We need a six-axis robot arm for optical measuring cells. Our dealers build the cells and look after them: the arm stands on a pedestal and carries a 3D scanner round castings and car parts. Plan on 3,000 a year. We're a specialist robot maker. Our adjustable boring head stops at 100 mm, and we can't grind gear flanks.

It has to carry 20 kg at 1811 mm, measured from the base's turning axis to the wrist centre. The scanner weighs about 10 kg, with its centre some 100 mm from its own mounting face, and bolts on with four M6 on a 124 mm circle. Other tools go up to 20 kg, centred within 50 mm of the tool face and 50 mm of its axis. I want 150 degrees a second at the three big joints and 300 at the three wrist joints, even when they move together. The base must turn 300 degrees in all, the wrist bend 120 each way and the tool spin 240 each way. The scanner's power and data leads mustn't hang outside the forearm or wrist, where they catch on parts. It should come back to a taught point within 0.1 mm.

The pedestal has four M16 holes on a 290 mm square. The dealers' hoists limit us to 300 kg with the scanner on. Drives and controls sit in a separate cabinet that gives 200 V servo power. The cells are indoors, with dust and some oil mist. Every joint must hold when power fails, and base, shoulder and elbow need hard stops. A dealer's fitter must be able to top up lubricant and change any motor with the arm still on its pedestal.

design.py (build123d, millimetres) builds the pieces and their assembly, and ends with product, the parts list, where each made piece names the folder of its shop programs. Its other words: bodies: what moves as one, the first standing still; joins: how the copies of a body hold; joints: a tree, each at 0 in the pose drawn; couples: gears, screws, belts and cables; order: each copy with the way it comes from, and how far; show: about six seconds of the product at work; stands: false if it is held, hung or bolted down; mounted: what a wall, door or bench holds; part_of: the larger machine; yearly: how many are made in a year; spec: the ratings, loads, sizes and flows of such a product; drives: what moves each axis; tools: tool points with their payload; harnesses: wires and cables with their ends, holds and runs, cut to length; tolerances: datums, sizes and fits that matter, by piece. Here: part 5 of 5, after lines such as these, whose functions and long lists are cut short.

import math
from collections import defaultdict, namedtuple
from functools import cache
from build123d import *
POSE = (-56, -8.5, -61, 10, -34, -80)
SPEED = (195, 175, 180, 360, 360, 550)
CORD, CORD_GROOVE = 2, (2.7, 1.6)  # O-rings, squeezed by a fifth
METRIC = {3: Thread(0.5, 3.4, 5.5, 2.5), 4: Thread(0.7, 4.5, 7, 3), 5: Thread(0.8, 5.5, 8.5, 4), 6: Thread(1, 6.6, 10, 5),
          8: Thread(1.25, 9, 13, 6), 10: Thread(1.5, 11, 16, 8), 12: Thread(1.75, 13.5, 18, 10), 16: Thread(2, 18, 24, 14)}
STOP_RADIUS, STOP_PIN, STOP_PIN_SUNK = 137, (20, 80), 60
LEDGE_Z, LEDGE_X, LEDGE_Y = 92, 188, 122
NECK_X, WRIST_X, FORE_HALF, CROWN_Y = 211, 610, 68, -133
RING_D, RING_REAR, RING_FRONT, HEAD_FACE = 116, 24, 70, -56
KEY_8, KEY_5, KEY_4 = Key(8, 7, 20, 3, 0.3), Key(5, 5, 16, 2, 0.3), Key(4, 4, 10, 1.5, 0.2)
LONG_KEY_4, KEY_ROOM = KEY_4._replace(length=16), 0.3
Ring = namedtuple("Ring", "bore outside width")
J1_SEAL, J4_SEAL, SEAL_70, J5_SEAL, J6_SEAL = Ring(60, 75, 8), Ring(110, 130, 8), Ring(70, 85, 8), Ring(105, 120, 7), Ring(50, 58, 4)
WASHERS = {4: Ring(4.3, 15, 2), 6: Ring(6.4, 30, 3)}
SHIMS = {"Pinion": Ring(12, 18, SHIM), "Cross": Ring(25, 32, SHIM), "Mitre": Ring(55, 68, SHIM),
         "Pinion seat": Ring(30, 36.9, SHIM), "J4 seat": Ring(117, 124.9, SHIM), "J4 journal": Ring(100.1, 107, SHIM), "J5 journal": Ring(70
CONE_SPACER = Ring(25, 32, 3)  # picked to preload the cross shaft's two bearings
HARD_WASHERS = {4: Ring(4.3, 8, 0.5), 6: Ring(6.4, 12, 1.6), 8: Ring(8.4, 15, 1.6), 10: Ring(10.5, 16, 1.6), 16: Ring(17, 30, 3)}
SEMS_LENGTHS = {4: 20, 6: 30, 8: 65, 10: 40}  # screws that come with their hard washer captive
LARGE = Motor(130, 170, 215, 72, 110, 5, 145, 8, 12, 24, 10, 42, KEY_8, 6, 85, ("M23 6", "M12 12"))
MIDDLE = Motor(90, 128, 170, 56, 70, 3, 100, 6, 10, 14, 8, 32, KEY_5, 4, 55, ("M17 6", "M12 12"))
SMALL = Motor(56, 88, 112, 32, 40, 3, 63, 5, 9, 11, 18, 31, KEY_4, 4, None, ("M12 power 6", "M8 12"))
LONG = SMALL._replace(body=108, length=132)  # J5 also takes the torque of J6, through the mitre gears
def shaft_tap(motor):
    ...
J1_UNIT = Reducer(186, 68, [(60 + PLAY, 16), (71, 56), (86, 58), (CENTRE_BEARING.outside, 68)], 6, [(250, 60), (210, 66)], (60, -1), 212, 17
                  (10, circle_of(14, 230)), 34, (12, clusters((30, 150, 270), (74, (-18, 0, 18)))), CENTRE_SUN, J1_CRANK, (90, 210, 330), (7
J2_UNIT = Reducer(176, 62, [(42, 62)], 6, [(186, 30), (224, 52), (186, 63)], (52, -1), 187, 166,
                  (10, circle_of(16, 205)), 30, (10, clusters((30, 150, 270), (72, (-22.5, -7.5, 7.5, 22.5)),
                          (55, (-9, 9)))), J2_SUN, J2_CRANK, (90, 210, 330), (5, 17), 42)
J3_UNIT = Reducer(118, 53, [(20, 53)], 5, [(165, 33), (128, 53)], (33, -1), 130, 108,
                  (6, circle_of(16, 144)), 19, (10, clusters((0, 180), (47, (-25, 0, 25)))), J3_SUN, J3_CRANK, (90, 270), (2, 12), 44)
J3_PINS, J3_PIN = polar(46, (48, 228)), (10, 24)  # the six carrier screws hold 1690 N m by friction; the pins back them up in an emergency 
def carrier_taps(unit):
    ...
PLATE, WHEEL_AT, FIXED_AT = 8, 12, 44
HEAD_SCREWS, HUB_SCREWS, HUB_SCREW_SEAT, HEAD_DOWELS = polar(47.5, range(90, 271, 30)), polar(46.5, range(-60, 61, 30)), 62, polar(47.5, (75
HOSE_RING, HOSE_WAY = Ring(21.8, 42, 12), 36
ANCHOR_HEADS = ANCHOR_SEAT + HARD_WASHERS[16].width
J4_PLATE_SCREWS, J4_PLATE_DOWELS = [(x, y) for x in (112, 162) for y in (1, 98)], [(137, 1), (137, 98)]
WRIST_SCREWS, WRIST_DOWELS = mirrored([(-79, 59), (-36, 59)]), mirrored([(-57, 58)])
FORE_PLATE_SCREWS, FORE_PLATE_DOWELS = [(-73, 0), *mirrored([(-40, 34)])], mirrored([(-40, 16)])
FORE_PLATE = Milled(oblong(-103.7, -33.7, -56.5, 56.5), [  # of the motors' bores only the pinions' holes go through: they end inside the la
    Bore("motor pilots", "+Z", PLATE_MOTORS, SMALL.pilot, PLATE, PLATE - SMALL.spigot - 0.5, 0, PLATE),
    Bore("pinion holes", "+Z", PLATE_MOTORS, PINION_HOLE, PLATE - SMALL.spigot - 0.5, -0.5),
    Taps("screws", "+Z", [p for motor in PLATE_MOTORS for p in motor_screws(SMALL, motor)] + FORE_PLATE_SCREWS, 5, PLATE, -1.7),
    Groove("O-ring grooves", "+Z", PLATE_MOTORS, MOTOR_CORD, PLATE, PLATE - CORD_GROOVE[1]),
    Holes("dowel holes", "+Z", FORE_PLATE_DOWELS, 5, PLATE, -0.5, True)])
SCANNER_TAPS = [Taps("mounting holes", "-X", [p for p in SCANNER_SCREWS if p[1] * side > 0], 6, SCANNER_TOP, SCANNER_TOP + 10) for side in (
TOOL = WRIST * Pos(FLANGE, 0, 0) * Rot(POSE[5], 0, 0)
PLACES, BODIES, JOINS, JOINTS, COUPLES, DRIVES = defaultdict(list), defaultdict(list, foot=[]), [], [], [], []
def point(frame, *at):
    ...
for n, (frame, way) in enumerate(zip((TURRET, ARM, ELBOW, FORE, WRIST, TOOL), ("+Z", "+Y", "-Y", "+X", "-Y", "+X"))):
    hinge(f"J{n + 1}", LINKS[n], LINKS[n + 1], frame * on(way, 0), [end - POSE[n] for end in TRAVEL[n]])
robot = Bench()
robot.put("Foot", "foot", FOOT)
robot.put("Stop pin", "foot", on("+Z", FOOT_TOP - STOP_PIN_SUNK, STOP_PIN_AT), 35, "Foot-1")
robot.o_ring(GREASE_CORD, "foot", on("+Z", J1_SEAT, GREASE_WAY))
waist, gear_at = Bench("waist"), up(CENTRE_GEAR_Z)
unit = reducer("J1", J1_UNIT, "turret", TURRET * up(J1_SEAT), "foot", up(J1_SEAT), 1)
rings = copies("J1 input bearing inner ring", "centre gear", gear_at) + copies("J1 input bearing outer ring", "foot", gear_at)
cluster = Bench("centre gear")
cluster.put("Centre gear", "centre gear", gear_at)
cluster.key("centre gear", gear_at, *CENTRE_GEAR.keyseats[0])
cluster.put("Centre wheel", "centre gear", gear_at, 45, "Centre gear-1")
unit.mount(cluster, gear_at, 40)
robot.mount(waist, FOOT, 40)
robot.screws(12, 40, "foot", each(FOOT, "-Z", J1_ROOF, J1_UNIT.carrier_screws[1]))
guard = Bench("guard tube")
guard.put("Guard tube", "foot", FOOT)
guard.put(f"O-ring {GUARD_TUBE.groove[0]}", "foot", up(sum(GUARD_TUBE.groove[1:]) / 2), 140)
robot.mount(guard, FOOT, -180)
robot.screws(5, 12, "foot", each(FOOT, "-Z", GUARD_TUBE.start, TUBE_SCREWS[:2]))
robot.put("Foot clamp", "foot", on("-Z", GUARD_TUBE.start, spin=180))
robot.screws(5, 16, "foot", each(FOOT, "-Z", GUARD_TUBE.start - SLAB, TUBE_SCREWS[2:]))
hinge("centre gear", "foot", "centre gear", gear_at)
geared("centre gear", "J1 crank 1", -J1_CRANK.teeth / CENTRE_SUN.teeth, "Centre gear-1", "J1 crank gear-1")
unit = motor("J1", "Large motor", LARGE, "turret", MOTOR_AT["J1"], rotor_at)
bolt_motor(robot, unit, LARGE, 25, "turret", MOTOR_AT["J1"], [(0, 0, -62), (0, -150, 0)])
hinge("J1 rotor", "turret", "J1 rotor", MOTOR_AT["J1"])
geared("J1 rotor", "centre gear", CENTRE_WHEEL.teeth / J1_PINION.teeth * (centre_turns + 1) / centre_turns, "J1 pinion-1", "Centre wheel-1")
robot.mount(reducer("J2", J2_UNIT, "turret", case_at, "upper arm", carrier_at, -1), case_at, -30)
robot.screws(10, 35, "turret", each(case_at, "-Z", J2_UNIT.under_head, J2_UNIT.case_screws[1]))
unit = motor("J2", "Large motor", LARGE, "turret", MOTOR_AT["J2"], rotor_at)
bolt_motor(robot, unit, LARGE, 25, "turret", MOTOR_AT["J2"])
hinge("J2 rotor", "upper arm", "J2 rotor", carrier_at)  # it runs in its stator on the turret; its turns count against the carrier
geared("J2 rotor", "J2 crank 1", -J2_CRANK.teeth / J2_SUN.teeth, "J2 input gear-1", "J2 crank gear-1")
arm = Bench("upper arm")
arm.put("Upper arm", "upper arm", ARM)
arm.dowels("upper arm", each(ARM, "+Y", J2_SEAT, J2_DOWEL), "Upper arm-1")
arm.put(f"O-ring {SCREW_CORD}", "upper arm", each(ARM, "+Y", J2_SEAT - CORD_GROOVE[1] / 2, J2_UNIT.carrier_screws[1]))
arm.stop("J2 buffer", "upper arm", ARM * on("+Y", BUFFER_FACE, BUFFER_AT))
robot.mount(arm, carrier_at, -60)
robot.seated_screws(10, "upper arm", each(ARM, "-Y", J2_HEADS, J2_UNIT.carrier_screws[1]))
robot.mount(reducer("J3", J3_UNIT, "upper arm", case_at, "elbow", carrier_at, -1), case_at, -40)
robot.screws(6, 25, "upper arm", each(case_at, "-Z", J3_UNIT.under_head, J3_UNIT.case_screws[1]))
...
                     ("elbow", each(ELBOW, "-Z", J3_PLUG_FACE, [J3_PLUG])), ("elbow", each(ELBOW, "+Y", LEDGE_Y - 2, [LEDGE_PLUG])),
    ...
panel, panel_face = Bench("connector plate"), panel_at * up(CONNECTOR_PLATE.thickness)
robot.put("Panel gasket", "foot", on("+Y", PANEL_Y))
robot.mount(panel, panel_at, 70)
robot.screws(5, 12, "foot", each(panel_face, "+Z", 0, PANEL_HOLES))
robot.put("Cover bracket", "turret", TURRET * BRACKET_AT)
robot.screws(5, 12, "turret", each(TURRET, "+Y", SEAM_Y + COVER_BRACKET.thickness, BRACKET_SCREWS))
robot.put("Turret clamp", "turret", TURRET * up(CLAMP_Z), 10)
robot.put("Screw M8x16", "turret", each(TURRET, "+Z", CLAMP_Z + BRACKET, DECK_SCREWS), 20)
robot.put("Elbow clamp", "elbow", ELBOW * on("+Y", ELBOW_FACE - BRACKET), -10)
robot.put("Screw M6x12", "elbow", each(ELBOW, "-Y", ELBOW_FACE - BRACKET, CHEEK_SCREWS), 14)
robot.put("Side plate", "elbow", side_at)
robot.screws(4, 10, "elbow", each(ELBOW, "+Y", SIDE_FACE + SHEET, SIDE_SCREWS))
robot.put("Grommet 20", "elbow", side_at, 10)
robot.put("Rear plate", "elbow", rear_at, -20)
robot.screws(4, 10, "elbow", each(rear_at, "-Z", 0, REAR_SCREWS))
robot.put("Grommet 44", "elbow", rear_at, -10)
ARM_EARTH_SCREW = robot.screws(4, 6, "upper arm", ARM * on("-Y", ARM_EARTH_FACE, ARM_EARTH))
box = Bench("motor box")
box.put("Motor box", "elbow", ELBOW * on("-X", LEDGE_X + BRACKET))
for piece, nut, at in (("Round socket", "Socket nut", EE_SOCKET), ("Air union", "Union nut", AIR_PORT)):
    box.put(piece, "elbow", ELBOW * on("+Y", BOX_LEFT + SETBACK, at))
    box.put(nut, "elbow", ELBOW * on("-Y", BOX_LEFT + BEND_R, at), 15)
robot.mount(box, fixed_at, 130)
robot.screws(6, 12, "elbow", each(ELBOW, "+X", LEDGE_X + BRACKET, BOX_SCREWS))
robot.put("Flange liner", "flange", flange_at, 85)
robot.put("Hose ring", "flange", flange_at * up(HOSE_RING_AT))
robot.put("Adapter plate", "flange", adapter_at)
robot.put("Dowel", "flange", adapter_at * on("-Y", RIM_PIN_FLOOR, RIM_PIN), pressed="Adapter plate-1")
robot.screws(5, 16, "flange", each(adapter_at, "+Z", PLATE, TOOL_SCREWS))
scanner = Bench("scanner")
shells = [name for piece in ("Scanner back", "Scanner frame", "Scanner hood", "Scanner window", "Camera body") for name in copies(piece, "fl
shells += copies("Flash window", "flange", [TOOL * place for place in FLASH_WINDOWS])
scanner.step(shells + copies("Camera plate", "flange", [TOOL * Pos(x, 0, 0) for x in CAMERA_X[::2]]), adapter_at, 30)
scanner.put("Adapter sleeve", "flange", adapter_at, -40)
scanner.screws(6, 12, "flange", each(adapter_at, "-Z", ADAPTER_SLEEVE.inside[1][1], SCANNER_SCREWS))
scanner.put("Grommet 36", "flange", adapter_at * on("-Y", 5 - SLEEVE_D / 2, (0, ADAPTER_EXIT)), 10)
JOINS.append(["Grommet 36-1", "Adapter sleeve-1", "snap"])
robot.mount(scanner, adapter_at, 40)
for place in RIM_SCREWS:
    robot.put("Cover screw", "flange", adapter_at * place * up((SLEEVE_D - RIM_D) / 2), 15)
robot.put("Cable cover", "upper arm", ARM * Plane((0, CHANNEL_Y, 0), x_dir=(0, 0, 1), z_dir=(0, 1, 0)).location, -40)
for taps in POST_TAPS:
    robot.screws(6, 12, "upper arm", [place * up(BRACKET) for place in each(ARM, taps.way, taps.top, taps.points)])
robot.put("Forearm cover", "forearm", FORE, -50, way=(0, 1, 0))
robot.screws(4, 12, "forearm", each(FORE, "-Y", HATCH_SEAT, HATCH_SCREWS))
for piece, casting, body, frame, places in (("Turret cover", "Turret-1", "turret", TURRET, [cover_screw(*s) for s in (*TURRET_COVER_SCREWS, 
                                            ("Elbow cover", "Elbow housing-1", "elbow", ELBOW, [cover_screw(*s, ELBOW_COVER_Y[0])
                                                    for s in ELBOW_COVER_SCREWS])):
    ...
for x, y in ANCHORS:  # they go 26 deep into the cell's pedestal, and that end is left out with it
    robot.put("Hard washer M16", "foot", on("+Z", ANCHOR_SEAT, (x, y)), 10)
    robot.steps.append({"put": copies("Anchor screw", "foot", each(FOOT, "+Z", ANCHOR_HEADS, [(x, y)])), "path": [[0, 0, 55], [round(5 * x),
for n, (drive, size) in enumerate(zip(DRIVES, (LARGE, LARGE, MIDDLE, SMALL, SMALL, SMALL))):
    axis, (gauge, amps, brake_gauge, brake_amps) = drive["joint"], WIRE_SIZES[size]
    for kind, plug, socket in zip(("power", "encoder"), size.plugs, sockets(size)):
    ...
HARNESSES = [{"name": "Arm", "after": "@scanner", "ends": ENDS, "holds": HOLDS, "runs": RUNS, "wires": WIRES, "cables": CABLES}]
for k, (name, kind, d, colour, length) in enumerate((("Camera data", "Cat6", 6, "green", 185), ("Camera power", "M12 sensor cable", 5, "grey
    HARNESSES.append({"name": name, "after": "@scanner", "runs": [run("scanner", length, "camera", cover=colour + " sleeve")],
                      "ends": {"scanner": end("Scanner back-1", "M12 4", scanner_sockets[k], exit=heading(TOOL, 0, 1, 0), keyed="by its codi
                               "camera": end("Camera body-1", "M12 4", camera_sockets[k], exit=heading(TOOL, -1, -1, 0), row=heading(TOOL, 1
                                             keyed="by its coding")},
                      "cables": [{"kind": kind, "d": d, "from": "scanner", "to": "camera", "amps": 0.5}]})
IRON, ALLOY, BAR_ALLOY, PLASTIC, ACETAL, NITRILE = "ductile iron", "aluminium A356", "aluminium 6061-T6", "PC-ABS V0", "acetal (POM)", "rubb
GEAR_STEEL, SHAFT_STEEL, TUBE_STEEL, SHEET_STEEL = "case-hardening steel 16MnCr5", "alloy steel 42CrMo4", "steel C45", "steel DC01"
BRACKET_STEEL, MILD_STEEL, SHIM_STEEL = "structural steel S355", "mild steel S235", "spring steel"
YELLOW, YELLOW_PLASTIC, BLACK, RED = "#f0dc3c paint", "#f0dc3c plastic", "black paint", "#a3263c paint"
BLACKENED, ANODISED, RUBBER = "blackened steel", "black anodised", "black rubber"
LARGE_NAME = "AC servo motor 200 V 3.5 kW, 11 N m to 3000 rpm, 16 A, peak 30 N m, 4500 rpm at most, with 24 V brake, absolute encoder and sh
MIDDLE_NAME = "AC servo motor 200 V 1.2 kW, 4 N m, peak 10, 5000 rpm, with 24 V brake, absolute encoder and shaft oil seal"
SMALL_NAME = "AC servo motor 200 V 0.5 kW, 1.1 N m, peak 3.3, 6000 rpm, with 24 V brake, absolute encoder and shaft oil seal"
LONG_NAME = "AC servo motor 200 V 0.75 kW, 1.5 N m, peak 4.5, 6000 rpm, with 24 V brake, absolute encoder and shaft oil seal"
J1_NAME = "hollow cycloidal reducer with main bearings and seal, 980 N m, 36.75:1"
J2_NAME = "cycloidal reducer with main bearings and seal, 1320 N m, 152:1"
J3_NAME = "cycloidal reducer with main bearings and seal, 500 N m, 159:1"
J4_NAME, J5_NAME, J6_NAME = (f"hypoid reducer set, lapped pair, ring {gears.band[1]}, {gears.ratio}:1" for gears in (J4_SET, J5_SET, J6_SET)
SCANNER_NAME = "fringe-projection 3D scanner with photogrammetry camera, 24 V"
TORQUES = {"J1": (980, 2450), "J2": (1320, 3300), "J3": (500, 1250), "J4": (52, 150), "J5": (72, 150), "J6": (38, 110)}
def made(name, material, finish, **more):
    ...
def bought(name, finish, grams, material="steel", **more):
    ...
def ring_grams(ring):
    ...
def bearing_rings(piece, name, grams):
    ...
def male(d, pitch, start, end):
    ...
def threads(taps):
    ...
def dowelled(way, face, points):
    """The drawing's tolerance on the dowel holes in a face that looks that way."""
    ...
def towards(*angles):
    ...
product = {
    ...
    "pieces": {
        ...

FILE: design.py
        **made("Cover bracket", MILD_STEEL, "zinc steel"),
        **made("Foot clamp", MILD_STEEL, "zinc steel"),
        **made("Turret clamp", BRACKET_STEEL, YELLOW),
        **made("Stop dog", BRACKET_STEEL, BLACKENED),
        **made("Stop post", SHAFT_STEEL, BLACKENED),
        **made("J2 buffer", NITRILE, RUBBER),
        **made("J3 buffer", NITRILE, RUBBER),
        **made("Elbow clamp", BRACKET_STEEL, YELLOW),
        **made("Motor box", BRACKET_STEEL, YELLOW),
        **made("Rear plate", SHEET_STEEL, BLACK),
        **made("Side plate", SHEET_STEEL, BLACK),
        **made("J4 clamp ring", BRACKET_STEEL, "steel"),
        **made("J5 clamp ring", BRACKET_STEEL, "steel"),
        **made("J4 ring shim", SHIM_STEEL, "steel"),
        **made("J5 ring shim", SHIM_STEEL, "steel"),
        **made("J4 retainer", BRACKET_STEEL, "steel"),
        **made("Wrist retainer", BRACKET_STEEL, "steel"),
        **made("Connector plate", MILD_STEEL, "zinc steel"),
        **made("Panel gasket", NITRILE, RUBBER),
        **made("Seal plate gasket", NITRILE, RUBBER),
        **made("Wrist gasket", NITRILE, "white rubber"),
        "Cover screw": {"bought": "ISO7380 M5x12", "finish": BLACKENED},
        "Plug": bought("screw plug DIN908 M10x1, steel, hexagon socket 5, with a captive copper sealing ring", BLACKENED, 7.6, threads=[male(10, 1, 0, -7)]),
        "Shaft nut": {"bought": "ISO4035 M10x1"},
        "Dowel": {"bought": "ISO2338 5x12"},
        "Stop pin": bought("hardened dowel pin {} m6 x {}, steel, ISO 8734".format(*STOP_PIN), BLACKENED, 197, "bearing steel"),
        "Anchor screw": bought("socket head anchor screw of the pedestal, M16, 55 long, class 12.9", BLACKENED, 115, hosted=True,
                               threads=[male(16, 2, 0, -ANCHOR_HEADS)]),
        "Carrier pin": {"bought": "ISO2338 {}x{}".format(*J3_PIN)},
        "Heavy bonded seal": bought("bonded seal M10 with a hardened ring, 10.5 x 20 x 3", "zinc steel", 5),
        "Small bonded seal": bought("bonded seal M4, 4.5 x 7 x 1", "zinc steel", 0.2),
        "Cover pad": bought("self-adhesive rubber washer 5.5 x 12 x 1.5", RUBBER, 0.2, "rubber"),
        **{f"{use} shim": bought("shim ring {} x {} x {}, steel".format(*s), "steel", ring_grams(s)) for use, s in SHIMS.items()},
        "Cone spacer": bought("hardened and ground spacer ring {} x {} x {}, in steps of 0.01".format(*CONE_SPACER), "ground steel", 7),
        "Needle bearing": bought("drawn cup needle bearing HK2012, 20 x 26 x 12", "ground steel", 14, "bearing steel"),
        "J2 rear buffer": bought("rubber stop buffer 40 x 20, stud M8 x 23", RUBBER, 60, "rubber", threads=[male(8, 1.25, 0, -23)]),
        "Hose ring": bought("split swivel ring for corrugated conduit 16, {} x {} x {}".format(*HOSE_RING), "black plastic", 9, "PA6"),
        "Grommet 20": bought("slit rubber grommet for a 20 hole, bore 11.5", RUBBER, 2, "rubber"),
        "Grommet 36": bought("rubber grommet for a 36 hole, bore 14", RUBBER, 10, "rubber"),
        "Grommet 44": bought("polyurethane grommet for a 44 hole, bore 38", "white plastic", 5, "TPU"),
        "Power socket": bought("heavy-duty modular panel socket, size 24, 500 V, 12 pins of 40 A and 28 of 16 A", "aluminium", 480, "aluminium"),
        "Signal socket": bought("heavy-duty panel socket, size 10, 51 pins, coded, 50 V", "aluminium", 240, "aluminium"),
        "Battery case": bought("panel battery case with 4 x C cells, self-resetting fuse 0.5 A, leads, 6 V", "black plastic", 360, "ABS"),
        "Air union": bought("bulkhead push-in air union M14x1 for 6 mm hose", "nickel", 35, "brass", threads=[male(14, 1, 0, -12)]),
        "Union nut": bought("panel nut M14x1", "nickel", 3, "brass", threads=[{**male(14, 1, 0, 4), "male": False}]),
        "Round socket": bought("round panel socket M20x1, 19 pins, 24 V", "nickel", 60, "brass", threads=[male(20, 1, 0, -12)]),
        "Socket nut": bought("panel nut M20x1", "nickel", 6, "brass", threads=[{**male(20, 1, 0, 4), "male": False}]),
        "Scanner back": bought(SCANNER_NAME, "#2b2d30 paint", 2600, "aluminium", threads=threads(SCANNER_TAPS[0])),
        "Scanner frame": bought(SCANNER_NAME, RED, 700, "aluminium"),
        "Scanner hood": bought(SCANNER_NAME, "#c8cace paint", 2900, "aluminium", threads=threads(SCANNER_TAPS[1])),
        "Scanner window": bought(SCANNER_NAME, "#0b0b12 plastic", 300, "glass"),
        "Camera body": bought(SCANNER_NAME, "#45484c paint", 2200, "aluminium"),
        "Flash window": bought(SCANNER_NAME, "#c9cc9a plastic", 2, "glass"),
        "Camera plate": bought(SCANNER_NAME, RED, 400, "aluminium"),
        "Large motor stator": bought(LARGE_NAME, BLACK, 8600),
        "Large motor rotor": bought(LARGE_NAME, "steel", 2400, threads=threads(shaft_tap(LARGE))),
        "Elbow motor stator": bought(MIDDLE_NAME, BLACK, 4200),
        "Elbow motor rotor": bought(MIDDLE_NAME, "steel", 1100, threads=threads(shaft_tap(MIDDLE))),
        "Wrist motor stator": bought(SMALL_NAME, BLACK, 1250),
        "Wrist motor rotor": bought(SMALL_NAME, "steel", 350, threads=threads(shaft_tap(SMALL))),
        "J5 motor stator": bought(LONG_NAME, BLACK, 1550),
        "J5 motor rotor": bought(LONG_NAME, "steel", 450, threads=threads(shaft_tap(LONG))),
        "J1 reducer case": bought(J1_NAME, BLACK, 7500),
        "J1 reducer carrier": bought(J1_NAME, BLACKENED, 11000, threads=threads(carrier_taps(J1_UNIT))),
        "J1 crank gear": bought(J1_NAME, "steel", 330),
        "J2 reducer case": bought(J2_NAME, BLACK, 3800),
        "J2 reducer carrier": bought(J2_NAME, BLACKENED, 9400, threads=threads(carrier_taps(J2_UNIT))),
        "J2 crank gear": bought(J2_NAME, "steel", 260),
        "J3 reducer case": bought(J3_NAME, BLACK, 2300),
        "J3 reducer carrier": bought(J3_NAME, BLACKENED, 3700, threads=threads(carrier_taps(J3_UNIT))),
        "J3 crank gear": bought(J3_NAME, "steel", 150),
        "J4 hypoid pinion": bought(J4_NAME, "steel", 140, threads=[male(10, 1, 6.5, WHEEL_AT + 0.6)]),
        "J4 ring gear": bought(J4_NAME, "steel", 1200),
        "J5 hypoid pinion": bought(J5_NAME, "steel", 590, threads=[male(10, 1, 6.5, WHEEL_AT + 0.6)]),
        "J5 ring gear": bought(J5_NAME, "steel", 240),
        "J6 hypoid pinion": bought(J6_NAME, "steel", 600, threads=[male(10, 1, 6.5, WHEEL_AT + 0.6)]),
        "J6 ring gear": bought(J6_NAME, "steel", 400),
        "Mitre gear": bought("spiral mitre gear, module 2.5, 32 teeth, bore 54, case-hardened, of a lapped pair", "ground steel", 340, GEAR_STEEL),
        **bearing_rings("Centre bearing", "deep-groove ball bearing 6815 C3, 75 x 95 x 10", 150),
        **bearing_rings("J1 input bearing", J1_NAME, 150),
        **bearing_rings("J4 bearing", "thin section bearing 100 x 125 x 13, angular contact, of a back-to-back pair preloaded on m5 and N7 seats", 320),
        **bearing_rings("J5 bearing", "crossed roller bearing 70 x 100 x 13, split outer ring, 27.7 kN", 350),
        **bearing_rings("J6 bearing", "crossed roller bearing 60 x 90 x 13, split outer ring", 300),
        **bearing_rings("Fixed bearing", "angular contact ball bearing 7301 B, 12 x 37 x 12, of a preloaded back-to-back pair", 60),
        **bearing_rings("Cross bearing", "taper roller bearing 32905, 25 x 42 x 12", 64),
        **{f"Seal {s.bore}": bought("rotary shaft seal {} x {} x {}, fkm".format(*s), RUBBER, s.bore * s.width // 20, "rubber FKM")
           for s in (J1_SEAL, J4_SEAL, SEAL_70, J5_SEAL, J6_SEAL)},

        **{name: {"bought": f"ORING {name[7:]}x{CORD}"} for name in PLACES if name.startswith("O-ring")},
        **{name: {"bought": "ISO4762 " + name[6:], "finish": BLACKENED} for name in PLACES if name.startswith("Screw")},
        **{f"Washer M{d}": bought("steel washer {} x {} x {}".format(*size), BLACKENED, round(size.outside ** 2 * size.width / 180, 1))
           for d, size in WASHERS.items()},
        **{f"Sems screw M{d}x{length}": bought(f"socket head cap screw M{d}x{length}, class 12.9, with a captive washer of 45 HRC", BLACKENED,
                                               ring_grams(Ring(0, d, length + 2.5 * d)), threads=[male(d, METRIC[d].pitch, -HARD_WASHERS[d].width, -length)])
           for d, length in SEMS_LENGTHS.items()},
        "Hard washer M16": bought("hardened steel washer {} x {} x {}, 45 HRC".format(*HARD_WASHERS[16]), BLACKENED, ring_grams(HARD_WASHERS[16])),
        **{f"Key {k.width}x{k.length}": bought("parallel key DIN6885 A {} x {} x {}, steel C45".format(*k), "steel", round(math.prod(k[:3]) / 140, 2),
                                               "steel C45") for k in (KEY_4, LONG_KEY_4, KEY_5, KEY_8)},
    },
    "bodies": BODIES,
    "joins": JOINS,
    "joints": JOINTS,
    "couples": COUPLES,
    "drives": [{**drive, "rated": TORQUES[drive["joint"]][0], "peak": TORQUES[drive["joint"]][1], "speed": speed,
                **({"with": "J5"} if drive["joint"] == "J6" else {})}
               for drive, speed in zip(DRIVES, SPEED)],
    "tools": [{"on": "Tool flange-1", "at": point(TOOL), "payload_kg": 20}],
    "tolerances": {"Elbow housing": dowelled("-Z", LEDGE_Z, J4_PLATE_DOWELS), "J4 motor plate": dowelled("+Z", PLATE, J4_PLATE_DOWELS),
                   "Forearm": {"datums": [[WRIST_X, -68, 59], *([WRIST_X - 3, *p] for p in WRIST_DOWELS)],  # the wrist's face and its two dowels
                               **dowelled("+X", WRIST_X, FORE_PLATE_DOWELS + WRIST_DOWELS)},
                   "Forearm motor plate": dowelled("+Z", PLATE, FORE_PLATE_DOWELS), "Wrist housing": dowelled("-X", WRIST_X, WRIST_DOWELS),
                   "J5 hub": dowelled("-Z", -HEAD_FACE, HEAD_DOWELS), "Wrist head": dowelled("-Y", HEAD_FACE, HEAD_DOWELS)},
    "harnesses": HARNESSES,
    "order": robot.steps,
    "show": [{"move": towards(-25, -32, -71, -5, -45, -45), "seconds": 1.2},
             {"move": towards(-41, -14, -39, -16, -85, -60), "seconds": 1.2},
             {"move": towards(-50, 20, -50, 80, -55, -125), "seconds": 1.3},
             {"move": towards(-200, 5, -25, 0, -10, -90), "seconds": 1.6},
             {"move": towards(*POSE), "seconds": 1.5}],
    "stands": False,
    "mounted": ["Foot-1"],
    "part_of": "optical measuring cell",
    "spec": {"grams": 260000, "volts": 200},  # 250 kg for the arm, and an estimated 10 kg for scanner and adapter
}
